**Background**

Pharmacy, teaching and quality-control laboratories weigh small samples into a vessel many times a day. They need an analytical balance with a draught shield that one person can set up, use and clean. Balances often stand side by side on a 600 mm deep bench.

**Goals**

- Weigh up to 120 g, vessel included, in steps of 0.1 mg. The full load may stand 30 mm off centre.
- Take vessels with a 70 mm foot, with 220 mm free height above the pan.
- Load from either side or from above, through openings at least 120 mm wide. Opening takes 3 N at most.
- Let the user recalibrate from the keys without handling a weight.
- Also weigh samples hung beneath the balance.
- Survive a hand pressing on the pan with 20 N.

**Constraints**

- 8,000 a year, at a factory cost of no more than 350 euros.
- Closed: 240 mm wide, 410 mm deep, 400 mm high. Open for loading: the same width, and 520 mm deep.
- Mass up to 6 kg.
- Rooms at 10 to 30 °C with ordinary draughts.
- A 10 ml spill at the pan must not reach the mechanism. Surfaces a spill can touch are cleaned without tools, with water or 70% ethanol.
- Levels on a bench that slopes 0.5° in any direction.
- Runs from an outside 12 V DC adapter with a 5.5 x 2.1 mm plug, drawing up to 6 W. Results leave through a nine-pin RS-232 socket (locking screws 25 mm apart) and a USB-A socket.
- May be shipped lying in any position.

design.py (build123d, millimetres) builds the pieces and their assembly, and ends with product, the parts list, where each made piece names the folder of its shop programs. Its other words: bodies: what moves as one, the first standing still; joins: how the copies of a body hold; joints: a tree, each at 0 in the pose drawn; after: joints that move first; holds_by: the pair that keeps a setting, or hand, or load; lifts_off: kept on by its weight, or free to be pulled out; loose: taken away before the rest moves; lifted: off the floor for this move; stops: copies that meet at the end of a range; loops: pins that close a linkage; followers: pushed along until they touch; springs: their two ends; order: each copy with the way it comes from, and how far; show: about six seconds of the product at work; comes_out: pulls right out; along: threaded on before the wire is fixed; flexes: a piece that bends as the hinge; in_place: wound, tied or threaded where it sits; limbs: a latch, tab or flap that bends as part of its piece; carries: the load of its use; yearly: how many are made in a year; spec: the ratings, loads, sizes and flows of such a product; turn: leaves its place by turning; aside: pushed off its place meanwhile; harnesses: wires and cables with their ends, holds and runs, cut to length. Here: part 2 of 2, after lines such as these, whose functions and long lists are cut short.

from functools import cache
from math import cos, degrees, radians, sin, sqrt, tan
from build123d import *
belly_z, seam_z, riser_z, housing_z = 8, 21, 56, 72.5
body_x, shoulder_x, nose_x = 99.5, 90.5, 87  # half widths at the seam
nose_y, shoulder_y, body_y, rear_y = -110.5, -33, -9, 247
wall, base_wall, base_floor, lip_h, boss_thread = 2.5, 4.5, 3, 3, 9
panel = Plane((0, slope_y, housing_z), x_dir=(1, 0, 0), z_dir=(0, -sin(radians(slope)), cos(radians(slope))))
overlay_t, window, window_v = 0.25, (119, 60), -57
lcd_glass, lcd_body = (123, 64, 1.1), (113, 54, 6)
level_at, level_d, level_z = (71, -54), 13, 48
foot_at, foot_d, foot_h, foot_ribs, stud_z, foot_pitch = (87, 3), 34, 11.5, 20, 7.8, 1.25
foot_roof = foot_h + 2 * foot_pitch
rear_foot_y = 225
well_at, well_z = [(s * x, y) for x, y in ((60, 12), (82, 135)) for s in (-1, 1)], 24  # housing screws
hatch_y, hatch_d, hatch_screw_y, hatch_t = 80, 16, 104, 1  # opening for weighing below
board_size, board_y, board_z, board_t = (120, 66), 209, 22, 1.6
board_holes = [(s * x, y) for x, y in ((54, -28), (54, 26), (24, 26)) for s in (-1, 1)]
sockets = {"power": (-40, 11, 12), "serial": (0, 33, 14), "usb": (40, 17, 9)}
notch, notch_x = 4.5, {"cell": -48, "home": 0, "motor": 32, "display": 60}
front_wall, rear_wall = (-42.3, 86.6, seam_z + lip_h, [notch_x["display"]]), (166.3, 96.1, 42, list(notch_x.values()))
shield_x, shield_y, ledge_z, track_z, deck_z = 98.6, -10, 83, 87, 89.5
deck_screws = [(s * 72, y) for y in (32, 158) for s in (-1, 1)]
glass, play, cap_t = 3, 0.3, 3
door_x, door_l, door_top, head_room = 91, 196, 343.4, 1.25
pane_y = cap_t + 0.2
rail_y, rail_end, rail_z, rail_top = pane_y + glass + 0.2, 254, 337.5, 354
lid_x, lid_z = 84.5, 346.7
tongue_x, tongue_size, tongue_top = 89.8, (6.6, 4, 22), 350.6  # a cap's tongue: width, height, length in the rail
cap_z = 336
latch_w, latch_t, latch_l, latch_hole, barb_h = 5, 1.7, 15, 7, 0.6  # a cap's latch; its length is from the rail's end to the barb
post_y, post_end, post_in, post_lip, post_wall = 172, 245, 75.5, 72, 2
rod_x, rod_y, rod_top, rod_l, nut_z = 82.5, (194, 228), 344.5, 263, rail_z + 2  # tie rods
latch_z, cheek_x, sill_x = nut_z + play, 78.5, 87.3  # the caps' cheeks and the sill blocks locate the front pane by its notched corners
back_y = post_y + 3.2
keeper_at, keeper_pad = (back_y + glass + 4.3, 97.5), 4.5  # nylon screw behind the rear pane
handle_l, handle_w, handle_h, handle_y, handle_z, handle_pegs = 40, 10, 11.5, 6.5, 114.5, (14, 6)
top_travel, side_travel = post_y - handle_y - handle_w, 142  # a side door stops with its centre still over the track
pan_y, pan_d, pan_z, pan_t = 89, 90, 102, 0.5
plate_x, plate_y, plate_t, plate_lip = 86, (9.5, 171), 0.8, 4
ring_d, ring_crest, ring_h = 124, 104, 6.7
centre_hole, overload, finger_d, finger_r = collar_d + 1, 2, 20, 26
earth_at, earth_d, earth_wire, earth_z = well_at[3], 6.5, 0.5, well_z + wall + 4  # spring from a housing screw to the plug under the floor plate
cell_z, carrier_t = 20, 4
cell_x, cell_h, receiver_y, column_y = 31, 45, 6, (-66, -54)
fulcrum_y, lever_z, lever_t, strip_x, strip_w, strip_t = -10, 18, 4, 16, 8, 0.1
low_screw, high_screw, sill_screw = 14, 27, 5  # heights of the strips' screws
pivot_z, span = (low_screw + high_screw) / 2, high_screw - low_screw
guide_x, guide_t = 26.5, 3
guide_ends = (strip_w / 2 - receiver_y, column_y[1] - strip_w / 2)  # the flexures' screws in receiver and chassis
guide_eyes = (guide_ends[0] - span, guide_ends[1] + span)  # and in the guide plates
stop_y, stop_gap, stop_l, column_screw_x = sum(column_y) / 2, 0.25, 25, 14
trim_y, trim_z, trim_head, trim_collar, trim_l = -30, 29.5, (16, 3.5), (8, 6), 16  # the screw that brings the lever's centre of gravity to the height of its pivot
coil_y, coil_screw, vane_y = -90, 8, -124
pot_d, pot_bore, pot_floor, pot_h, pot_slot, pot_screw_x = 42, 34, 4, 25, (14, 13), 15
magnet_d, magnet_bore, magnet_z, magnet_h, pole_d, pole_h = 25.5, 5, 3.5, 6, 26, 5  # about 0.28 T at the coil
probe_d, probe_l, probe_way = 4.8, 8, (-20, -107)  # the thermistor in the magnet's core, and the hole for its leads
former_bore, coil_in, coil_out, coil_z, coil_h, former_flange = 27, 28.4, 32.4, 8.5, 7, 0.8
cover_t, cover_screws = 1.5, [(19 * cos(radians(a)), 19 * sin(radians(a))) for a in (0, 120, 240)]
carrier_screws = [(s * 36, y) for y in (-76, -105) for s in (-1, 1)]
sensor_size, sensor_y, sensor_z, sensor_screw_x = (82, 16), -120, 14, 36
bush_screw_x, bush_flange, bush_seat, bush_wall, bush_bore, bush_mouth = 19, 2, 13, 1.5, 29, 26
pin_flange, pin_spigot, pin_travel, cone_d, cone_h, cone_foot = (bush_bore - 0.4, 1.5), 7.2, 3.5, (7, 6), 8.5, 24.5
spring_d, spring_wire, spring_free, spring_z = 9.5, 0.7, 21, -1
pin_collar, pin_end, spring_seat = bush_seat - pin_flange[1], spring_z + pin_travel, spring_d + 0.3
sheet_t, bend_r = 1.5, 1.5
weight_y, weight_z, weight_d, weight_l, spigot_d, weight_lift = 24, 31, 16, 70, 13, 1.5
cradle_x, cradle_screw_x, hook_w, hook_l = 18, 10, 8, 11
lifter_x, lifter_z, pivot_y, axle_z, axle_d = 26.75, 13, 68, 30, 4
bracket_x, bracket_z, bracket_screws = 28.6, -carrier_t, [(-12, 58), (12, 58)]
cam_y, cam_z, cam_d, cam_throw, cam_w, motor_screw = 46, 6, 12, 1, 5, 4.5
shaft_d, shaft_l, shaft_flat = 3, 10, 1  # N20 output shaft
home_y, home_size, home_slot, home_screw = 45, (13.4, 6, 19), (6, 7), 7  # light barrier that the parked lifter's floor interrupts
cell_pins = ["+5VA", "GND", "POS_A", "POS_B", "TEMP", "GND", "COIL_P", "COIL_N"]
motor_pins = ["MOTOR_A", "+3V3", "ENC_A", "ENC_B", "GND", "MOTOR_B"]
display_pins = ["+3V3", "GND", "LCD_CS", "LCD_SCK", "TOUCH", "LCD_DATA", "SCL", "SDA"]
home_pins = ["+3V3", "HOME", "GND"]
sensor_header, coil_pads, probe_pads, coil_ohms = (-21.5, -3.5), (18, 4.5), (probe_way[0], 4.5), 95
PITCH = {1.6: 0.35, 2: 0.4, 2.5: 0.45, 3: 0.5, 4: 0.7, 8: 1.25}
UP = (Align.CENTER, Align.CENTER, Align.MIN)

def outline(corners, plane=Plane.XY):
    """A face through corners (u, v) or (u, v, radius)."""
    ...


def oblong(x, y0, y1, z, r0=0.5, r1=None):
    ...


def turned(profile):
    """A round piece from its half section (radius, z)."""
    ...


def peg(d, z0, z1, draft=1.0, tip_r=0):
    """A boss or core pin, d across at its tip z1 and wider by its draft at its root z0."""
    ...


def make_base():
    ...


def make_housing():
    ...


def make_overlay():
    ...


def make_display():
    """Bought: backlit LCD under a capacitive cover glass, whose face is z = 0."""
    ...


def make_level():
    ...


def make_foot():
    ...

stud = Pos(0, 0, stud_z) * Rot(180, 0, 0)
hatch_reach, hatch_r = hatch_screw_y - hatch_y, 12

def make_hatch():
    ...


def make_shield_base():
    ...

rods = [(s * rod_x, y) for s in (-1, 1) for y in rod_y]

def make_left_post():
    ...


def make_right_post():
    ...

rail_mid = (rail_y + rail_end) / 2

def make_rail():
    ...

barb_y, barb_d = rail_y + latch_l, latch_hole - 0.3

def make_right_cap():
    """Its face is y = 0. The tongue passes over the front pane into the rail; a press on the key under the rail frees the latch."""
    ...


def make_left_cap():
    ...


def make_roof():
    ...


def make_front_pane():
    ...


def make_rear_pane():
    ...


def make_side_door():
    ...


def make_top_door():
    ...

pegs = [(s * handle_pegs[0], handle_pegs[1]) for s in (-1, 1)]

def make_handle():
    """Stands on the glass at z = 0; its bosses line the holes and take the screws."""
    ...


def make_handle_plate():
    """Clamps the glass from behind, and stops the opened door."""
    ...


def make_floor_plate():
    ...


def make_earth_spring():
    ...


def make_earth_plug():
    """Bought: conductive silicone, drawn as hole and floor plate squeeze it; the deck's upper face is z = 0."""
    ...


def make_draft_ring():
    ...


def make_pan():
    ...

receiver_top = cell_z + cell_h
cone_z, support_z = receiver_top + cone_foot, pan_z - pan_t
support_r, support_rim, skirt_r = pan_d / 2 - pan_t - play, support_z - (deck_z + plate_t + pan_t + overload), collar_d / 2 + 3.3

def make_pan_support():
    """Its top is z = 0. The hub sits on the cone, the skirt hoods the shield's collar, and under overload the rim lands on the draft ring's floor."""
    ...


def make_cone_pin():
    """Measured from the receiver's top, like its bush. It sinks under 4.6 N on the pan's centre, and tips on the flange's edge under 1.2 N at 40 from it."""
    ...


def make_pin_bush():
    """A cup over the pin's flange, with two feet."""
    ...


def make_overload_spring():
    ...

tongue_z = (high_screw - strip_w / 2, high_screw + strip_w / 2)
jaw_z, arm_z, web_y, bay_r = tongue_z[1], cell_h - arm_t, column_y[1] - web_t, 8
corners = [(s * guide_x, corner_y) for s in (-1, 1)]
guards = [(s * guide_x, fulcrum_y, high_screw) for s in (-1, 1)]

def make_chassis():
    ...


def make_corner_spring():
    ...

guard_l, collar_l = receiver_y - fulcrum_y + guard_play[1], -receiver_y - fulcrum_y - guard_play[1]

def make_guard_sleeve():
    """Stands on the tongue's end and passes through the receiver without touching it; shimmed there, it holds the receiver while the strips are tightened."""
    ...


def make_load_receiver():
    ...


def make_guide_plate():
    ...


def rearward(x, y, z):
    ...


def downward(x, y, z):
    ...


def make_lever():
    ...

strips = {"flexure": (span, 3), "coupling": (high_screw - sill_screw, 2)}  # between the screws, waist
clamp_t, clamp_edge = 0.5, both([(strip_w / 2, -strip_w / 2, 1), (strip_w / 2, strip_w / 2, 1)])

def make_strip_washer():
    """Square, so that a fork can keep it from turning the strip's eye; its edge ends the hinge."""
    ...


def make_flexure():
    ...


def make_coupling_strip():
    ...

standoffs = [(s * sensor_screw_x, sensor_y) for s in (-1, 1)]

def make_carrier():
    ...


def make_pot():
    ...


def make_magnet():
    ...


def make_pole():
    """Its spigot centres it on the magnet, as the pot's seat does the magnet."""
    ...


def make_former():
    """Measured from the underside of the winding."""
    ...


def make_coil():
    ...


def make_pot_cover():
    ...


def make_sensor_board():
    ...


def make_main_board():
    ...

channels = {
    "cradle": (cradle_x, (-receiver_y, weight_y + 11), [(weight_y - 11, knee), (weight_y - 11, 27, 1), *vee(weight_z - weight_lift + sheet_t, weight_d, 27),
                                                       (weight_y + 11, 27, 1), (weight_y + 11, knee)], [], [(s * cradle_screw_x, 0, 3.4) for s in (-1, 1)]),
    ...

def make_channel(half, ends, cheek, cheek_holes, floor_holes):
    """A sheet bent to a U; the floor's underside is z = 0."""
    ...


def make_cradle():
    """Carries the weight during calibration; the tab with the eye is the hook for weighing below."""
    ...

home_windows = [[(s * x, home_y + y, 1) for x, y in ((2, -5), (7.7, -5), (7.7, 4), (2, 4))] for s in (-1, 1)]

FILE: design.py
def make_lifter():
    with BuildPart() as lifter:
        add(make_channel(*channels["lifter"]))
        for opening in home_windows:
            extrude(outline(opening), sheet_t, mode=Mode.SUBTRACT)
    return lifter.part


def make_drive_bracket():
    return make_channel(*channels["bracket"])


def make_home_sensor():
    """Bought: slotted light barrier with a foot and three leads."""
    with BuildPart() as sensor:
        Box(*home_size, align=UP)
        with Locations((0, 0, home_size[2] - home_slot[1])):
            Box(home_slot[0], home_size[1], home_slot[1], align=UP, mode=Mode.SUBTRACT)
        extrude(oblong(4, 0, home_screw + 3, 0, 1), 2.5)
        with Locations((0, home_screw)):
            Hole(1.1)
    return sensor.part


shoulder = lifter_x - sheet_t - 0.25
weight_end = [(weight_d / 2, shoulder - (weight_d - spigot_d) / 2), (spigot_d / 2, shoulder), (spigot_d / 2, weight_l / 2 - 0.5),
              (spigot_d / 2 - 0.5, weight_l / 2), (0, weight_l / 2)]


def make_weight():
    """100 g; its conical shoulders centre it on the lifter."""
    return turned([(r, -z) for r, z in weight_end[::-1]] + weight_end)


axle_groove = 2 * bracket_x + 0.6
axle_profile = [(0, -1.5), (3.25, -1.5), (3.25, 0), (axle_d / 2, 0), (axle_d / 2, axle_groove + 2.5), (0, axle_groove + 2.5)]


def make_axle():
    with BuildPart() as axle:
        add(turned(axle_profile))
        add(Pos(0, 0, axle_groove) * make_washer(3.2, axle_d, 0.65), mode=Mode.SUBTRACT)
    return axle.part


def make_eccentric():
    """A set screw from its high side bears on the flat of the motor's shaft."""
    with BuildPart() as eccentric:
        Cylinder(cam_d / 2, cam_w, align=UP)
        with Locations((0, -cam_throw, cam_w)):
            Hole(shaft_d / 2)
        with Locations(rearward(0, cam_d / 2, cam_w / 2)):
            Hole(1, cam_d / 2 + cam_throw)  # M2
    return eccentric.part


def make_motor():
    """Bought: N20 gear motor with an encoder board; its face is z = 0."""
    with BuildPart() as motor:
        Box(12, 10, 30, align=(Align.CENTER, Align.CENTER, Align.MAX))
        with Locations((motor_screw, 0), (-motor_screw, 0)):
            Hole(0.8, 2.5)
        Cylinder(2, 0.7, align=UP)
    return motor.part


def make_motor_shaft():
    return peg(shaft_d, 0.7, shaft_l, 0) - Pos(0, shaft_flat) * Box(shaft_d, 1, 2 * shaft_l, align=(Align.CENTER, Align.MIN, Align.MIN))


def make_washer(bore, d, t):
    return turned([(bore / 2, 0), (d / 2, 0), (d / 2, t), (bore / 2, t)])


def make_screw(d, length, head, high, crown=0.3):
    return turned([(0, -length), (d / 2, -length), (d / 2, 0), (head / 2, 0), (head / 2, high, crown), (0, high)])


def make_thumb_screw():
    (d, h), (neck, z) = trim_head, trim_collar
    return turned([(0, -trim_l), (2, -trim_l), (2, 0), (neck / 2, 0), (neck / 2, z), (d / 2, z), (d / 2, z + h, 0.3), (0, z + h)])


def make_hexagon(flats, high, bore=0):
    with BuildPart() as hexagon:
        with BuildSketch():
            RegularPolygon(flats / 2, 6, major_radius=False)
            if bore:
                Circle(bore / 2, mode=Mode.SUBTRACT)
        extrude(amount=high)
    return hexagon.part


def make_hex_bolt():
    return make_hexagon(13, 5.3).fuse(peg(8, 0, -20, 0))


def make_clip(groove, d):
    return make_washer(groove, d, 0.6).cut(Solid.make_box(d, 0.8 * groove, 1, Plane((0, -0.4 * groove, 0))))


def make_standoff():
    return make_washer(3, 4.2, carrier_t + sensor_z)


def sideways(x, y, z, way):
    return Location(Plane((x, y, z), x_dir=(0, -way, 0) if way < 0 else (0, 1, 0), z_dir=(way, 0, 0)))


cell = Pos(0, pan_y, cell_z)
magnet_axis = cell * Pos(0, coil_y)
motor_face = cell * sideways(bracket_x, cam_y, cam_z, -1) * Rot(0, 0, 180)  # parked, with the eccentric up
grips = [Pos(0, handle_y, lid_z + glass),
         *[Location(Plane((s * (door_x + glass), handle_y, handle_z), x_dir=(0, 0, -s), z_dir=(s, 0, 0))) for s in (-1, 1)]]
feet = [Pos(s * foot_at[0], foot_at[1]) for s in (-1, 1)]
# The flexures lie on these faces: fulcrum, upper guide, lower guide; then the coupling
flexures = [*[rearward(s * strip_x, fulcrum_y, high_screw) for s in (-1, 1)],
            *[Pos(s * guide_x, y, cell_h) for y in (guide_ends[1], guide_eyes[0]) for s in (-1, 1)],
            *[downward(s * guide_x, y, 0) for y in (guide_eyes[1], guide_ends[0]) for s in (-1, 1)]]
coupling = rearward(0, receiver_y, high_screw)
strip_eyes = [at * Pos(0, y, strip_t) for at, length in [*[(at, span) for at in flexures], (coupling, strips["coupling"][0])] for y in (0, length)]

if __name__ == "__main__":
    m2x5, m2x6, m3x6, m3x8 = make_screw(2, 5, 3.8, 2), make_screw(2, 6, 3.8, 2), make_screw(3, 6, 5.5, 3), make_screw(3, 8, 5.5, 3)
    m4x10, m4x12, m1_6 = make_screw(4, 10, 7, 4), make_screw(4, 12, 7, 4), make_screw(1.6, 3, 3, 1.6)
    pan_head, tapping, nylon = make_screw(3, 6, 5.6, 2.4, 1.2), make_screw(3.5, 13, 6.6, 2.9, 1.2), make_screw(4, 5, 8, 3.1, 1.7)
    washer_3, washer_4, nut, rod, set_screw = make_washer(3.2, 7, 0.5), make_washer(4.3, 9, 0.8), make_hexagon(7, 3.2, 4), peg(4, 0, -rod_l, 0), peg(4, 0, -stop_l, 0)
    thin_nut, handle_screw = make_hexagon(7, 2.2, 4), make_screw(2.2, 8, 4.2, 1.8, 0.7)
    foot, bolt, rail, door, handle, handle_plate = make_foot(), make_hex_bolt(), make_rail(), make_side_door(), make_handle(), make_handle_plate()
    flexure, guide_plate, standoff, m3x5 = make_flexure(), make_guide_plate(), make_standoff(), make_screw(3, 5, 5.5, 3)
    strip_washer, corner_spring, guard_sleeve = make_strip_washer(), make_corner_spring(), make_guard_sleeve()
    m2_5x6, m3x20, m3x25 = make_screw(2.5, 6, 4.5, 2.5), make_screw(3, 20, 5.5, 3), make_screw(3, 25, 5.5, 3)
    assembly = Compound(children=[
        Location() * make_base(),  # Base-1
        Location() * make_housing(),  # Housing-1
        panel.offset(-overlay_t).location * make_overlay(),  # Overlay-1
        panel.location * Pos(0, window_v, -overlay_t) * make_display(),  # Display-1
        Pos(*level_at, level_z) * make_level(),  # Bubble level-1
        *[at * foot for at in feet],  # Foot wheel
        *[at * stud * bolt for at in feet],  # Foot stud
        Pos(0, rear_foot_y, belly_z) * peg(16.8, 0, -belly_z, 11.3),  # Rear foot-1
        Pos(0, hatch_screw_y, belly_z - hatch_t) * make_hatch(),  # Hook cover-1
        downward(0, hatch_screw_y, belly_z - hatch_t) * make_washer(3.2, 7, 0.5),  # Wave washer-1
        downward(0, hatch_screw_y, belly_z - hatch_t - 0.5) * pan_head,  # Cover screw-1
        *[Pos(*at, well_z + wall) * m4x10 for at in well_at],  # Housing screw
        Pos(0, board_y, board_z) * make_main_board(),  # Main board-1
        *[Pos(x, board_y + y, board_z + board_t) * m3x8 for x, y in board_holes],  # Board screw
        Location() * make_shield_base(),  # Shield base-1
        *[Pos(*at, housing_z + wall) * tapping for at in deck_screws],  # Shield screw
        Pos(0, 0, deck_z) * make_left_post(),  # Left post-1
        Pos(0, 0, deck_z) * make_right_post(),  # Right post-1
        Location() * make_roof(),  # Roof-1
        *[Pos(0, rail_mid, rail_z) * Rot(0, 0, turn) * rail for turn in (180, 0)],  # Rail
        *[Pos(*at, rod_top) * rod for at in rods],  # Tie rod
        *[Pos(*at, nut_z) * Rot(0, 0, 90) * nut for at in rods],  # Rail nut
        *[downward(*at, deck_z - wall) * washer_4 for at in rods],  # Rod washer
        *[downward(*at, deck_z - wall - 0.8) * nut for at in rods],  # Rod nut
        *[sideways(s * post_in, *keeper_at, -s) * nylon for s in (-1, 1)],  # Pane screw
        Location() * make_left_cap(),  # Left cap-1
        Location() * make_right_cap(),  # Right cap-1
        Pos(0, pane_y + glass, track_z) * Rot(90, 0, 0) * make_front_pane(),  # Front pane-1
        Pos(0.5 - post_in, back_y + glass, deck_z) * Rot(90, 0, 0) * make_rear_pane(),  # Rear pane-1
        *[sideways(x, cap_t, track_z, 1) * door for x in (-door_x - glass, door_x)],  # Side door
        Pos(-lid_x, cap_t, lid_z) * make_top_door(),  # Top door-1
        *[at * handle for at in grips],  # Handle
        *[at * handle_plate for at in grips],  # Handle plate
        *[at * downward(*boss, -glass - wall) * handle_screw for at in grips for boss in pegs],  # Handle screw
        Pos(*earth_at, earth_z) * make_earth_spring(),  # Earth spring-1
        Pos(*earth_at, deck_z) * make_earth_plug(),  # Earth plug-1
        Pos(0, 0, deck_z) * make_floor_plate(),  # Floor plate-1
        Pos(0, pan_y, deck_z + plate_t) * make_draft_ring(),  # Draft ring-1
        Pos(0, pan_y, pan_z) * make_pan(),  # Pan-1
        Pos(0, pan_y, support_z) * make_pan_support(),  # Pan support-1
        cell * Pos(0, 0, cell_h) * make_cone_pin(),  # Cone pin-1
        cell * Pos(0, 0, cell_h + spring_z) * make_overload_spring(),  # Overload spring-1
        cell * Pos(0, 0, cell_h) * make_pin_bush(),  # Pin bush-1
        *[cell * Pos(s * bush_screw_x, 0, cell_h + bush_flange) * m2_5x6 for s in (-1, 1)],  # Bush screw
        cell * make_chassis(),  # Chassis-1
        *[cell * Pos(*at, jaw_z) * corner_spring for at in corners],  # Corner spring
        *[cell * Pos(*at, cell_h) * m3x20 for at in corners],  # Corner screw
        cell * make_load_receiver(),  # Load receiver-1
        *[cell * rearward(*at) * guard_sleeve for at in guards],  # Guard sleeve
        *[cell * rearward(*at) * Pos(0, 0, guard_l) * washer_3 for at in guards],  # Guard washer
        *[cell * rearward(*at) * Pos(0, 0, guard_l + 0.5) * m3x25 for at in guards],  # Guard screw
        *[cell * Pos(0, sum(guide_eyes) / 2, z) * guide_plate for z in (cell_h - guide_t, 0)],  # Guide plate
        cell * make_lever(),  # Lever-1
        cell * Pos(0, trim_y, trim_z) * make_thumb_screw(),  # Trim screw-1
        cell * downward(0, trim_y, lever_z) * thin_nut,  # Trim nut-1
        *[cell * at * flexure for at in flexures],  # Flexure
        cell * coupling * make_coupling_strip(),  # Coupling strip-1
        *[cell * at * strip_washer for at in strip_eyes],  # Strip washer
        *[cell * at * Pos(0, 0, clamp_t) * m3x5 for at in strip_eyes],  # Strip screw
        cell * Pos(0, stop_y, lever_z + lever_t + stop_gap + stop_l) * set_screw,  # Stop screw-1
        cell * downward(0, stop_y, lever_z - stop_gap - stop_l) * set_screw,  # Stop screw-2
        *[cell * at * thin_nut for at in (Pos(0, stop_y, jaw_z), downward(0, stop_y, -carrier_t))],  # Stop nut
        cell * Pos(0, 0, -carrier_t) * make_carrier(),  # Carrier-1
        *[cell * downward(s * column_screw_x, stop_y, -carrier_t) * m4x12 for s in (-1, 1)],  # Chassis screw
        *[cell * Pos(*at) * m4x10 for at in carrier_screws],  # Cell screw
        magnet_axis * make_pot(),  # Magnet pot-1
        *[magnet_axis * downward(s * pot_screw_x, 0, -carrier_t) * m3x8 for s in (-1, 1)],  # Pot screw
        magnet_axis * Pos(0, 0, magnet_z) * make_magnet(),  # Magnet-1
        magnet_axis * peg(probe_d, 0, probe_l, 0),  # Thermistor-1
        magnet_axis * Pos(0, 0, magnet_z + magnet_h) * make_pole(),  # Pole plate-1
        magnet_axis * Pos(0, 0, coil_z) * make_former(),  # Coil former-1
        magnet_axis * Pos(0, 0, coil_z) * make_coil(),  # Coil-1
        *[magnet_axis * Pos(0, s * coil_screw, lever_z + lever_t) * m2x6 for s in (-1, 1)],  # Coil screw
        magnet_axis * Pos(0, 0, pot_h) * make_pot_cover(),  # Pot cover-1
        *[magnet_axis * Pos(*at, pot_h + cover_t) * m2x5 for at in cover_screws],  # Pot cover screw
        *[cell * Pos(*at, -carrier_t) * standoff for at in standoffs],  # Standoff
        cell * Pos(0, sensor_y, sensor_z) * make_sensor_board(),  # Sensor board-1
        *[cell * Pos(*at, sensor_z + board_t) * m3x6 for at in standoffs],  # Sensor screw
        cell * Pos(0, 0, -sheet_t) * make_cradle(),  # Cradle-1
        *[cell * downward(s * cradle_screw_x, 0, -sheet_t) * m3x6 for s in (-1, 1)],  # Cradle screw
        cell * sideways(0, weight_y, weight_z, 1) * make_weight(),  # Calibration weight-1
        cell * Pos(0, 0, lifter_z) * make_lifter(),  # Lifter-1
        cell * Pos(0, 0, bracket_z) * make_drive_bracket(),  # Drive bracket-1
        *[cell * Pos(*at, bracket_z + sheet_t) * m3x8 for at in bracket_screws],  # Bracket screw
        cell * Pos(0, home_y, bracket_z + sheet_t) * make_home_sensor(),  # Home sensor-1
        cell * Pos(0, home_y + home_screw, bracket_z + sheet_t + 2.5) * m2x6,  # Home screw-1
        cell * downward(0, home_y + home_screw, bracket_z) * make_hexagon(4, 1.6, 2),  # Home nut-1
        cell * sideways(-bracket_x, pivot_y, axle_z, 1) * make_axle(),  # Lifter axle-1
        cell * sideways(axle_groove - bracket_x, pivot_y, axle_z, 1) * make_clip(3.2, 7),  # Axle clip-1
        motor_face * make_motor(),  # Gear motor-1
        motor_face * make_motor_shaft(),  # Motor shaft-1
        *[motor_face * Pos(s * motor_screw, 0, sheet_t) * m1_6 for s in (-1, 1)],  # Motor screw
        motor_face * Pos(0, cam_throw, shaft_l - cam_w) * make_eccentric(),  # Eccentric-1
        motor_face * rearward(0, shaft_flat + 5, shaft_l - cam_w / 2) * peg(2, 0, -5, 0),  # Eccentric screw-1
    ])


def made(name, material, finish):
    return {name: {"folder": name.lower().replace(" ", "_"), "material": material, "finish": finish}}


def copies(name, count):
    return [f"{name}-{k + 1}" for k in range(count)]


def put(names, way=None, travel=30):
    return {"put": [names] if isinstance(names, str) else names, **({"from": way, "travel": travel} if way else {})}


def group(name, *steps):
    return {"group": name, "steps": list(steps)}


def handle_set(k):
    return [f"Handle-{k}", f"Handle plate-{k}", f"Handle screw-{2 * k - 1}", f"Handle screw-{2 * k}"]


def through_door(name):
    return {"put": [name], "path": [[0, 0, 60], [0, -12, 0], [200, 0, 0]], "aside": {part: [0, side_travel, 0] for part in ("Side door-2", *handle_set(3))}}


def hang(pane, k, out):
    """A door takes its handle on the bench, and slides in from the front; it comes out that way for cleaning, once caps and front pane are off."""
    handle, plate, *screws = handle_set(k)
    inward = [-v for v in out]
    return [group(f"door {k}", put(pane), put(handle, out), put(plate, inward), put(screws, inward)), put(f"@door {k}", FRONT, 260)]


def clamps(*eyes):
    return [f"Strip {part}-{k}" for part in ("washer", "screw") for k in eyes]


def fasten(first, last, way):
    return [put(copies(f"Strip {part}", last)[first - 1:], way) for part in ("washer", "screw")]


def in_cell(x, y, z):
    return [x, pan_y + y, cell_z + z]


def on_panel(u, v, depth=0):
    return list(panel.from_local_coords((u, v, -depth)))


def taped(x, y):
    return {"by": "tape", "on": "Base-1", "at": [x, y, belly_z + base_floor + 1.7], "along": Y}


def glued(on, x, y, z, along=None):
    return {"by": "glue", "on": on, "at": in_cell(x, y, z), "along": along or Y}


def sealed(cable, bulkhead=rear_wall):
    """Silicone holds the cable in its notch, and shuts the notch."""
    y, _, top, _ = bulkhead
    return {"by": "glue", "on": "Base-1", "at": [notch_x[cable], y, top - notch / 2 - 0.3], "along": Y}


def wires(pins, first, second, amps):
    colours = ("red", "black", "yellow", "green", "white", "grey", "orange", "blue")
    return [[net, f"{first}.{k + 1}", f"{second}.{k + 1}", f"AWG28 {colours[k]}", amps] for k, net in enumerate(pins)]


def act(name, joint, to, grip, at, by, curve):
    return {"act": name, "joint": joint, "from": 0, "to": to, "grip": grip, "at": at, "hold": "Base-1", "by": by, "curve": curve, "source": "worked"}


def with_mate(name, mate, grip, at, by, curve):
    return {"act": name, "mate": mate, "grip": grip, "at": at, "hold": "Base-1", "by": by, "curve": curve, "source": "worked"}


X, Y, Z, LEFT, FRONT, BELOW = [1, 0, 0], [0, 1, 0], [0, 0, 1], [-1, 0, 0], [0, -1, 0], [0, 0, -1]
tilt = degrees(stop_gap / (fulcrum_y - stop_y))
hinge_y = [(a + b) / 2 for a, b in zip(guide_ends, guide_eyes)]
sway = tilt * (receiver_y - fulcrum_y) / (hinge_y[0] - hinge_y[1])
doors = {"top door": ([0, door_l / 2, lid_z], top_travel), "left door": ([-door_x, door_l / 2, track_z], side_travel), "right door": ([door_x, door_l / 2, track_z], side_travel)}
sides, latch_swing, cap_pull, tip = (("left", -1), ("right", 1)), 4.5, 30, degrees(overload / (support_r + pin_flange[0] / 2))
WHITE, GREY, PAINT = "#e9e9ea plastic", "#464b57 plastic", "#e2e1de paint"
MOTOR = "N20 gear motor 5 V 0.3 W 15 rpm with Hall encoder"
product = {
    "name": "Analytical balance with draft shield",
    "yearly": 8000,
    "pieces": {
        **made("Base", "aluminium A380", "#38393b paint"), **made("Housing", "PBT-GF30", WHITE), **made("Overlay", "polyester film", "#e3e3ea plastic"),
        **made("Foot wheel", "PA6-GF30", "#3a3b40 plastic"), **made("Hook cover", "stainless steel 304", "stainless steel"),
        **made("Main board", "FR4", "green"), **made("Sensor board", "FR4", "green"),
        **made("Shield base", "PBT-GF30", WHITE), **made("Roof", "PBT-GF30", WHITE),
        **made("Left post", "aluminium 6063-T6", PAINT), **made("Right post", "aluminium 6063-T6", PAINT), **made("Rail", "aluminium 6063-T6", PAINT),
        **made("Left cap", "PC-ABS", GREY), **made("Right cap", "PC-ABS", GREY), **made("Handle", "PC-ABS", GREY), **made("Handle plate", "PC-ABS", GREY),
        **made("Front pane", "soda-lime glass", "clear"), **made("Rear pane", "soda-lime glass", "clear"),
        **made("Side door", "soda-lime glass", "clear"), **made("Top door", "soda-lime glass", "clear"),
        **made("Floor plate", "stainless steel 304", "stainless steel"), **made("Draft ring", "stainless steel 304", "stainless steel"),
        **made("Pan", "stainless steel 316", "stainless steel"), **made("Pan support", "PC ESD", "black plastic"),
        **made("Cone pin", "stainless steel 303", "stainless steel"), **made("Pin bush", "aluminium A380", "aluminium"),
        **made("Overload spring", "stainless steel 304", "stainless steel"), **made("Earth spring", "stainless steel 304", "stainless steel"),
        **made("Corner spring", "spring steel", "steel"), **made("Guard sleeve", "aluminium 6061-T6", "aluminium"),
        **made("Strip washer", "stainless steel 304", "stainless steel"),
        **made("Chassis", "aluminium 6061-T6", "aluminium"), **made("Load receiver", "aluminium 6061-T6", "aluminium"),
        **made("Guide plate", "aluminium 5052-H32", "aluminium"), **made("Lever", "aluminium A380", "aluminium"),
        **made("Flexure", "beryllium copper", "bronze"), **made("Coupling strip", "beryllium copper", "bronze"),
        **made("Carrier", "aluminium 5052-H32", "aluminium"), **made("Magnet pot", "free-cutting steel 11SMnPb30", "nickel"),
        **made("Magnet", "magnet SmCo", "steel"), **made("Pole plate", "free-cutting steel 11SMnPb30", "nickel"),
        **made("Coil former", "aluminium 6061-T6", "aluminium"), **made("Coil", "copper winding", "copper"), **made("Pot cover", "steel DC01", "nickel"),
        **made("Cradle", "aluminium 5052-H32", "aluminium"), **made("Lifter", "aluminium 5052-H32", "aluminium"),
        **made("Drive bracket", "aluminium 5052-H32", "aluminium"), **made("Calibration weight", "stainless steel 316", "stainless steel"),
        **made("Lifter axle", "cold-heading steel C10C", "zinc steel"), **made("Eccentric", "acetal (POM)", "white plastic"),
        "Display": {"bought": "touch LCD module with LED backlight 3.3 V 0.3 W", "finish": "#c9d2e6 plastic", "material": "glass", "grams": 70},
        "Bubble level": {"bought": "circular bubble level 13 x 7", "finish": "#9fa39c plastic", "material": "acrylic", "grams": 1},
        "Earth plug": {"bought": "conductive silicone plug 6.3 with flange 10 x 1 and domed top", "finish": "black plastic", "material": "rubber"},
        "Gear motor": {"bought": MOTOR, "finish": "steel", "material": "steel", "grams": 13,
                       "threads": [{"male": False, "d": 1.6, "pitch": 0.35, "from": [s * motor_screw, 0, 0], "to": [s * motor_screw, 0, -2.5]} for s in (-1, 1)]},
        "Motor shaft": {"bought": MOTOR, "finish": "steel", "material": "steel"},
        "Home sensor": {"bought": "slotted light barrier 3.3 V 10 mA with leads", "finish": "black plastic", "material": "PBT-GF30", "grams": 2},
        "Thermistor": {"bought": "NTC thermistor 10k in a 4.8 x 8 sleeve, with leads", "finish": "brass", "material": "brass C360", "grams": 1},
        "Trim screw": {"bought": f"knurled thumb screw DIN 464 M4x{trim_l}", "material": "brass C360", "finish": "brass",
                       "threads": [{"male": True, "d": 4, "pitch": PITCH[4], "from": [0, 0, 0], "to": [0, 0, -trim_l]}]},
        "Trim nut": {"bought": "ISO4035 M4", "material": "brass C360", "finish": "brass"},
        "Pane screw": {"bought": "ISO7045 M4x5", "material": "PA6", "finish": "#b4b4b4 plastic"},
        "Coil screw": {"bought": "ISO4762 M2x6", "material": "brass C360", "finish": "brass"},  # not magnetic
        "Handle screw": {"bought": "TAPPING 2.2x8", "finish": "blackened steel"},
        **{name: {"bought": size} for name, size in {
            "Foot stud": "ISO4017 M8x20", "Rear foot": "FOOT 20x8", "Wave washer": "DIN137 M3", "Cover screw": "ISO7045 M3x6", "Housing screw": "ISO4762 M4x10",
            "Board screw": "ISO4762 M3x8", "Shield screw": "TAPPING 3.5x13", "Tie rod": f"ROD M4x{rod_l}", "Rail nut": "ISO4032 M4", "Rod washer": "ISO7089 M4",
            "Rod nut": "ISO4032 M4", "Bush screw": "ISO4762 M2.5x6", "Strip screw": "ISO4762 M3x5", "Corner screw": "ISO4762 M3x20",
            "Guard washer": "ISO7089 M3", "Guard screw": "ISO4762 M3x25",
            "Stop screw": f"ISO4026 M4x{stop_l}", "Stop nut": "ISO4035 M4", "Chassis screw": "ISO4762 M4x12", "Cell screw": "ISO4762 M4x10", "Pot screw": "ISO4762 M3x8",
            "Pot cover screw": "ISO4762 M2x5", "Standoff": "STANDOFF M3x18", "Sensor screw": "ISO4762 M3x6", "Cradle screw": "ISO4762 M3x6",
            "Bracket screw": "ISO4762 M3x8", "Axle clip": "DIN6799 3.2", "Motor screw": "ISO4762 M1.6x3", "Eccentric screw": "ISO4026 M2x5",
            "Home screw": "ISO4762 M2x6", "Home nut": "ISO4032 M2"}.items()}},
    "bodies": {
        "frame": ["Base-1"],
        "lever": ["Lever-1", "Coil former-1", "Coil-1", *copies("Coil screw", 2), "Trim screw-1", "Trim nut-1", *clamps(2, 4, 21)],
        "upper guide": ["Guide plate-1", "Flexure-5", "Flexure-6", *clamps(6, 8, 9, 11)], "lower guide": ["Guide plate-2", "Flexure-9", "Flexure-10", *clamps(13, 15, 18, 20)],
        "receiver": ["Load receiver-1", "Coupling strip-1", *clamps(10, 12, 17, 19, 22), "Pin bush-1", *copies("Bush screw", 2), "Overload spring-1", "Cradle-1", *copies("Cradle screw", 2)],
        "plunger": ["Cone pin-1"], "support": ["Pan support-1"], "pan": ["Pan-1"], "ring": ["Draft ring-1"],
        "cam": ["Motor shaft-1", "Eccentric-1", "Eccentric screw-1"], "lifter": ["Lifter-1"], "weight": ["Calibration weight-1"], "hatch": ["Hook cover-1"],
        "top door": ["Top door-1", *handle_set(1)], "left door": ["Side door-1", *handle_set(2)], "right door": ["Side door-2", *handle_set(3)],
        "left cap": ["Left cap-1"], "right cap": ["Right cap-1"], "front pane": ["Front pane-1"],
        "left foot": ["Foot wheel-1", "Foot stud-1"], "right foot": ["Foot wheel-2", "Foot stud-2"]},
    "joins": [["Overlay-1", "Housing-1", "glue"], ["Display-1", "Housing-1", "glue"], ["Bubble level-1", "Housing-1", "glue"], ["Rear foot-1", "Base-1", "glue"], ["Floor plate-1", "Shield base-1", "rests"], ["Earth plug-1", "Shield base-1", "press"],
              *[[f"Foot wheel-{k}", f"Foot stud-{k}", "overmould"] for k in (1, 2)], *[[name, "Carrier-1", "press"] for name in copies("Standoff", 2)],
              ["Magnet-1", "Magnet pot-1", "glue"], ["Pole plate-1", "Magnet-1", "glue"], ["Coil-1", "Coil former-1", "glue"], ["Thermistor-1", "Magnet-1", "glue"]],
    "limbs": [{"name": f"{side} latch", "of": f"{side.title()} cap-1", "box": [[s * rod_x - 3.6, rail_y + 0.1, cap_z - 1], [s * rod_x + 3.6, barb_y + 5, latch_z + 2]],
               "at": [s * rod_x, rail_y, latch_z + latch_t / 2], "axis": X, "range": [0, latch_swing]} for side, s in sides],
    "joints": [
        *[{"name": door, "type": "slide", "on": "frame", "moves": door, "at": at, "axis": Y, "range": [0, travel]} for door, (at, travel) in doors.items()],
        *[{"name": f"{side} cap", "type": "slide", "on": "frame", "moves": f"{side} cap", "at": [s * tongue_x, rail_y, tongue_top], "axis": FRONT, "range": [0, cap_pull],
           "comes_out": True, "after": {f"{side} latch": latch_swing}, "holds_by": [f"{side.title()} cap-1", f"Rail-{k + 1}"]} for k, (side, s) in enumerate(sides)],
        {"name": "front pane", "type": "slide", "on": "frame", "moves": "front pane", "at": [0, pane_y, track_z], "axis": Z, "range": [0, 280], "loose": True,
         "after": {"left cap": cap_pull, "right cap": cap_pull, "top door": top_travel}},
        # In use a foot stays on the bench and raises the balance
        *[{"name": foot, "type": "screw", "on": "frame", "moves": foot, "at": [s * foot_at[0], foot_at[1], foot_roof], "axis": Z, "pitch": foot_pitch,
           "range": [-12 * 360, 720], "lifted": True, "comes_out": True} for foot, s in (("left foot", -1), ("right foot", 1))],
        # Its screw is loosened before the cover is turned, and tightened again
        {"name": "hook cover", "type": "hinge", "on": "frame", "moves": "hatch", "at": [0, hatch_screw_y, belly_z], "axis": Z, "holds_by": ["Wave washer-1", "Hook cover-1"]},
        # Each of these hinges is a pair of flexures, and the coil's force holds them all at null
        {"name": "lever", "type": "hinge", "on": "frame", "moves": "lever", "at": in_cell(0, fulcrum_y, pivot_z), "axis": X, "range": [-tilt, tilt],
         "flexes": "Flexure-1", "holds_by": "load"},
        *[{"name": body, "type": "hinge", "on": on, "moves": body, "at": in_cell(0, y, z), "axis": X, "range": [-sway, sway], "flexes": strip, "holds_by": "load"}
          for body, on, y, z, strip in (("upper guide", "frame", hinge_y[1], cell_h, "Flexure-3"), ("receiver", "upper guide", hinge_y[0], cell_h, "Flexure-5"),
                                        ("lower guide", "frame", hinge_y[1], 0, "Flexure-7"))],
        {"name": "overload", "type": "turn-slide", "on": "receiver", "moves": "plunger", "at": [0, pan_y + pin_flange[0] / 2, receiver_top + bush_seat], "axis": Z, "about": X,
         "range": {"slide": [-pin_travel, 0], "turn": [0, tip]}},
        # The support sits on a taper; it, the pan and the ring leave by a side door once they are lifted
        {"name": "support", "type": "slide", "on": "plunger", "moves": "support", "at": [0, pan_y, cone_z], "axis": Z, "range": [0, 50], "loose": True, "after": {"pan": 25, "top door": top_travel}},
        {"name": "pan", "type": "slide", "on": "support", "moves": "pan", "at": [0, pan_y, pan_z], "axis": Z, "range": [0, 25], "loose": True},
        {"name": "ring", "type": "slide", "on": "frame", "moves": "ring", "at": [0, pan_y, deck_z], "axis": Z, "range": [0, 20], "loose": True, "after": {"support": 50, "top door": top_travel}},
        {"name": "calibrate", "type": "hinge", "on": "frame", "moves": "cam", "at": in_cell(0, cam_y, cam_z), "axis": X, "holds_by": ["Motor shaft-1", "Gear motor-1"]},
        {"name": "lifter", "type": "hinge", "on": "frame", "moves": "lifter", "at": in_cell(0, pivot_y, axle_z), "axis": X, "range": [0, 5.5]},
        # The weight has no guide: it lies in the notches of the lifter, or of the cradle
        {"name": "weight", "type": "slide", "on": "frame", "moves": "weight", "at": in_cell(0, weight_y, weight_z), "axis": Z, "range": [-weight_lift, 0], "lifts_off": True}],
    # Flexures close the first loop and the coupling strip the second; there are no pins
    "loops": [{"between": ["lower guide", "receiver"], "at": in_cell(0, hinge_y[0], 0), "axis": X},
              {"between": ["receiver", "lever"], "at": in_cell(0, receiver_y, pivot_z), "axis": X, "type": "slot", "along": Y}],
    "followers": [{"joint": "lifter", "between": ["Lifter-1", "Eccentric-1"], "toward": 1},
                  {"joint": "weight", "between": ["Calibration weight-1", "Lifter-1"], "toward": -1}],
    "stops": [{"joint": "top door", "at": 0, "between": ["Top door-1", "Right cap-1"]}, {"joint": "top door", "at": top_travel, "between": ["Handle plate-1", "Roof-1"]},
              *[stop for k, side in ((1, "Left"), (2, "Right")) for stop in (
                  {"joint": f"{side.lower()} door", "at": 0, "between": [f"Side door-{k}", f"{side} cap-1"]},
                  {"joint": f"{side.lower()} door", "at": side_travel, "between": [f"Handle plate-{k + 1}", "Shield base-1"]},
                  {"joint": f"{side.lower()} cap", "at": 0, "between": [f"{side} cap-1", f"Rail-{k}"]},
                  {"joint": f"{side.lower()} foot", "at": 720, "between": [f"Foot wheel-{k}", "Base-1"]})],
              {"joint": "lever", "at": -tilt, "between": ["Lever-1", "Stop screw-1"]}, {"joint": "lever", "at": tilt, "between": ["Lever-1", "Stop screw-2"]},
              {"joint": "overload.slide", "at": 0, "between": ["Cone pin-1", "Pin bush-1"]},
              {"joint": "overload.slide", "at": -pin_travel, "between": ["Cone pin-1", "Load receiver-1"]},  # bare; the pan support lands on the draft ring before this
              {"joint": "weight", "at": -weight_lift, "between": ["Calibration weight-1", "Cradle-1"]}],
    "springs": [{"copy": "Overload spring-1", "from": ["receiver", [0, pan_y, receiver_top + spring_z]], "to": ["plunger", [0, pan_y, receiver_top + pin_collar]]}],
    "order": [
        put("Base-1"),
        *[step for k in (1, 2) for step in (group(f"foot {k}", put(f"Foot stud-{k}"), put(f"Foot wheel-{k}", BELOW)), put(f"@foot {k}", BELOW))],
        put(["Rear foot-1", "Hook cover-1"], BELOW), put("Wave washer-1", BELOW), put("Cover screw-1", BELOW),

        group("cell",
              put("Chassis-1"), put("Corner spring-1", LEFT), put("Corner spring-2", X), put(copies("Corner screw", 2), Z),
              put("Lever-1", Y, 150), put(copies("Flexure", 2), Y), *fasten(1, 4, Y), put("Trim screw-1", Z), put("Trim nut-1", BELOW),
              put(copies("Guard sleeve", 2), Y), put("Load receiver-1", Y), put(copies("Guard washer", 2), Y), put(copies("Guard screw", 2), Y),
              put("Guide plate-1", Z), put(copies("Flexure", 6)[2:], Z), *fasten(5, 12, Z), put("Guide plate-2", BELOW), put(copies("Flexure", 10)[6:], BELOW), *fasten(13, 20, BELOW),
              put("Stop screw-1", Z, 40), put("Stop nut-1", Z), put("Stop screw-2", BELOW), put("Coupling strip-1", Y), *fasten(21, 22, Y),
              group("coil", put("Coil former-1"), {"put": ["Coil-1"], "in_place": "wound"}), put("@coil", BELOW), put(copies("Coil screw", 2), Z),
              group("magnet", put("Carrier-1"), put(copies("Standoff", 2), BELOW), put("Magnet pot-1", Z), put(copies("Pot screw", 2), BELOW),
                    put("Magnet-1", Z), put("Pole plate-1", Z), put("Thermistor-1", BELOW)),
              put("@magnet", BELOW), put([*copies("Chassis screw", 2), "Stop nut-2"], BELOW), put("Pot cover-1", Z), put(copies("Pot cover screw", 3), Z),
              put("Sensor board-1", FRONT), put(copies("Sensor screw", 2), Z), put("Cradle-1", BELOW, 40), put(copies("Cradle screw", 2), BELOW)),
        put("@cell", Z, 70), put(copies("Cell screw", 4), Z),
        group("drive", put("Drive bracket-1"), put(["Gear motor-1", "Motor shaft-1"], X), put(copies("Motor screw", 2), LEFT, 10), put("Eccentric-1", LEFT, 10),
              put("Eccentric screw-1", Z), put("Home sensor-1", Z), put("Home screw-1", Z), put("Home nut-1", BELOW)),
        put("@drive", Z, 60), put(copies("Bracket screw", 2), Z), put("Lifter-1", Z), put("Lifter axle-1", LEFT, 65), put("Axle clip-1", Z, 10), put("Calibration weight-1", Z),
        put("Overload spring-1", Z), put("Cone pin-1", Z), put("Pin bush-1", Z, 40), put(copies("Bush screw", 2), Z),
        {"put": ["Main board-1"], "path": [[0, -7.5, 0], [0, 0, 50]]}, put(copies("Board screw", 6), Z),
        group("housing", put("Housing-1"), put("Display-1", list(panel.z_dir)), put("Bubble level-1", Z), put("Overlay-1", list(panel.z_dir))),
        put("@housing", Z, 80), put(copies("Housing screw", 4), Z, 60),
        group("shield",
              put("Shield base-1"), put("Earth plug-1", BELOW), put(["Left post-1", "Right post-1"], Z), put("Pane screw-1", X, 10), put("Pane screw-2", LEFT, 10), put("Rear pane-1", Z, 260), put("Roof-1", Z),
              *[step for k in (1, 2) for step in (group(f"rail {k}", put(f"Rail-{k}"), put(copies("Rail nut", 4)[2 * k - 2:2 * k], Y, 70),
                                                        put(copies("Tie rod", 4)[2 * k - 2:2 * k], BELOW)), put(f"@rail {k}", Z, 280))],
              put(copies("Rod washer", 4), BELOW), put(copies("Rod nut", 4), BELOW)),
        put("Earth spring-1", Z, 70), put("@shield", Z), {"put": copies("Shield screw", 4), "path": [[0, 0, 45], [0, -200, 0]]}, *hang("Side door-1", 2, LEFT), *hang("Side door-2", 3, X), *hang("Top door-1", 1, Z),
        {"put": ["Floor plate-1"], "path": [[0, 0, 15], [0, -200, 0]]},
        {**put("Front pane-1", Z, 280), "aside": {part: [0, top_travel, 0] for part in ("Top door-1", *handle_set(1))}}, put(["Left cap-1", "Right cap-1"], FRONT),
        *[through_door(name) for name in ("Draft ring-1", "Pan support-1", "Pan-1")]],
    "harnesses": [
        # The winding's own enamelled ends leave the lever along the axis of its pivot; ribbons of bronze may take their place there
        {"name": "Coil leads", "after": "Coil screw-2",
         "ends": {"pads": {"board": "Sensor board-1", "ref": "J2", "after": "Sensor screw-2"},
                  "coil": {"on": "Coil-1", "by": "lead", "at": in_cell(3.8, coil_y + 15.8, coil_z + coil_h - 1), "out": Y, "row": X, "pitch": 1}},
         "holds": {"tail": glued("Lever-1", 3.8, column_y[0] - 2, lever_z - 0.7), "side": glued("Lever-1", 8, trim_y, lever_z + 1.5),
                   "fulcrum": glued("Lever-1", 12, fulcrum_y - 2.5, lever_z + 0.7, X), "tongue": glued("Chassis-1", cell_x - 3, fulcrum_y - 2.5, tongue_z[0] - 0.7, X),
                   "column": glued("Chassis-1", cell_x + 0.7, stop_y, lever_z + 2),
                   "board": {**glued("Sensor board-1", coil_pads[0] + 6, sensor_y + 7, sensor_z + board_t + 0.7), "after": "Sensor screw-2"}},
         "runs": [["coil", 8, "tail", 39, "side", 23, "fulcrum", 18, "tongue", 55, in_cell(cell_x + 4, fulcrum_y - 8, lever_z + 3), "column", 60, "board", 11, "pads"]],
         "wires": [[net, f"pads.{k + 1}", f"coil.{k + 1}", "AWG36 orange", 0.02] for k, net in enumerate(cell_pins[-2:])]},
        {"name": "Thermistor leads", "after": "Sensor screw-2",
         "ends": {"pads": {"board": "Sensor board-1", "ref": "J3"},
                  "probe": {"on": "Thermistor-1", "by": "lead", "at": in_cell(0, coil_y, 0), "out": BELOW, "row": X, "pitch": 1}},
         "holds": {"under": glued("Carrier-1", probe_way[0] / 2, (coil_y + probe_way[1]) / 2, -carrier_t - 1, [probe_way[0], probe_way[1] - coil_y, 0])},
         "runs": [["probe", 17, "under", 50, in_cell(*probe_way, -2), in_cell(*probe_way, sensor_z + 6), "pads"]],
         "wires": [[net, f"pads.{k + 1}", f"probe.{k + 1}", "AWG32 blue", 0.001] for k, net in enumerate(("TEMP", "GND"))]},
        {"name": "Cell cable", "after": "Board screw-6",
         "ends": {"main": {"board": "Main board-1", "ref": "J4"}, "sensor": {"board": "Sensor board-1", "ref": "J1"}},
         "holds": {"front": taped(-49, 10), "rear": taped(-49, 120), "wall": sealed("cell")},
         "runs": [{"via": ["sensor", 95, [-36, -33, 54], [-50, -22, 30], "front", 115, "rear", 60, "wall", 28, "main"], "cover": "twisted"}],
         "wires": wires(cell_pins, "main", "sensor", 0.02)},
        {"name": "Motor cable", "after": "Board screw-6",
         "ends": {"main": {"board": "Main board-1", "ref": "J5"},
                  "motor": {"on": "Gear motor-1", "by": "JST ZH 6", "at": in_cell(bracket_x + 24, cam_y + 6, cam_z), "out": Y, "row": X}},
         "holds": {"wall": sealed("motor")},
         "runs": [{"via": ["motor", 40, "wall", 33, "main"], "cover": "twisted"}],
         "wires": wires(motor_pins, "main", "motor", 0.06)},
        {"name": "Home cable", "after": "Board screw-6",
         "ends": {"main": {"board": "Main board-1", "ref": "J8"},
                  "sensor": {"on": "Home sensor-1", "by": "lead", "at": in_cell(0, home_y + home_size[1] / 2, 5), "out": Y, "row": X, "pitch": 1.2}},
         "holds": {"wall": sealed("home")},
         "runs": [{"via": ["sensor", 38, in_cell(0, pivot_y - 3, 5), "wall", 26, "main"], "cover": "twisted"}],
         "wires": wires(home_pins, "main", "sensor", 0.01)},
        {"name": "Display cable", "after": "Board screw-6",
         "ends": {"main": {"board": "Main board-1", "ref": "J6"},
                  "display": {"on": "Display-1", "by": "JST GH 8", "at": on_panel(20, window_v + 15, overlay_t + lcd_glass[2] + lcd_body[2]), "out": list(-panel.z_dir), "row": X}},
         "holds": {"nose": sealed("display", front_wall), "front": taped(49, 10), "rear": taped(67, 115), "wall": sealed("display")},
         "runs": [{"via": ["display", 100, [22, -66, 22], [44, -80, 18], "nose", 60, "front", 115, "rear", 65, "wall", 37, "main"], "cover": "twisted"}],
         "wires": wires(display_pins, "main", "display", 0.1)}],
    "carries": [{"on": ["Pan-1"], "newtons": 1.2}],
    "spec": {
        "size": [211, 368, 361], "grams": 5300, "volts": 12, "watts": 4.5, "range_c": [10, 30],  # 1.5 W with nothing on the USB socket
        "wetted": ["Pan-1", "Draft ring-1", "Floor plate-1"], "meets": ["water", "ethanol"],
        "work": [{"drive": "calibrate", "by": "motor", "out": "weight", "travel": weight_lift, "newtons": 1, "rated": 150}],
        "acts": [
            with_mate("plug in", "barrel plug 5.5 x 2.1", "Main board-1", [sockets["power"][0], rear_y, board_z + board_t + 6.5], ["socket springs"], [[0, 0], [3, 8], [9, 5]]),
            act("level", "right foot", -720, "Foot wheel-2", [foot_at[0] + foot_d / 2, foot_at[1], 6], [["Foot stud-2", "Base-1"], "friction on the bench"], [[0, 70], [-20, 55], [-720, 55]]),
            with_mate("key press", "fingertip", "Display-1", on_panel(0, window_v - 22, overlay_t), ["capacitive glass"], [[0, 0], [0.1, 1]]),
            act("slide side door", "right door", side_travel, "Handle-3", [door_x + glass + 8, handle_y + 2, handle_z], [["Side door-2", "Shield base-1"]],
                [[0, 1.5], [3, 1.1], [side_travel, 1.1]]),
            act("slide top door", "top door", top_travel, "Handle-1", [0, handle_y + 2, lid_z + glass + 8], [["Top door-1", "Rail-1"], ["Top door-1", "Rail-2"]],
                [[0, 1], [3, 0.8], [top_travel, 0.8]]),
            act("set down vessel", "lever", -tilt, "Pan-1", [0, pan_y, pan_z], ["coil force"], [[0, 0], [-tilt / 4, 1.2], [-tilt, 1.2]]),
            act("lift out pan", "pan", 25, "Pan-1", [pan_d / 2, pan_y, pan_z - 3], [], [[0, 0.3], [25, 0.3]]),
            act("lift out pan support", "support", 50, "Pan support-1", [finger_r + 1 - finger_d / 2, pan_y, support_z - 1], [["Pan support-1", "Cone pin-1"]], [[0, 0.8], [1, 0.4], [50, 0.4]]),
            act("lift out draft ring", "ring", 20, "Draft ring-1", [ring_crest / 2, pan_y, deck_z + plate_t + ring_h], [], [[0, 0.5], [20, 0.5]]),
            act("press the cap's key", "right latch", latch_swing, "Right cap-1", [rod_x, barb_y, cap_z + 0.5], ["right latch"], [[0, 0], [latch_swing, 3.6]]),
            act("turn hook cover", "hook cover", 180, "Hook cover-1", [hatch_r, hatch_y, belly_z - hatch_t / 2], [["Wave washer-1", "Hook cover-1"]], [[0, 2], [5, 1.5], [180, 1.5]]),
            with_mate("lift", "bench", "Base-1", [body_x, 90, seam_z], [], [[0, 51], [50, 51]])]},
    "show": [{"light": True, "seconds": 0.5}, {"move": {"calibrate": 360}, "seconds": 1}, {"move": {"right door": side_travel}, "seconds": 1},
             {"move": {"top door": top_travel, "left door": side_travel}, "seconds": 1.2}, {"move": {"lever": -tilt}, "seconds": 0.4}, {"move": {"lever": 0}, "seconds": 0.4},
             {"move": {"right door": 0, "top door": 0, "left door": 0}, "seconds": 1.5}],
}
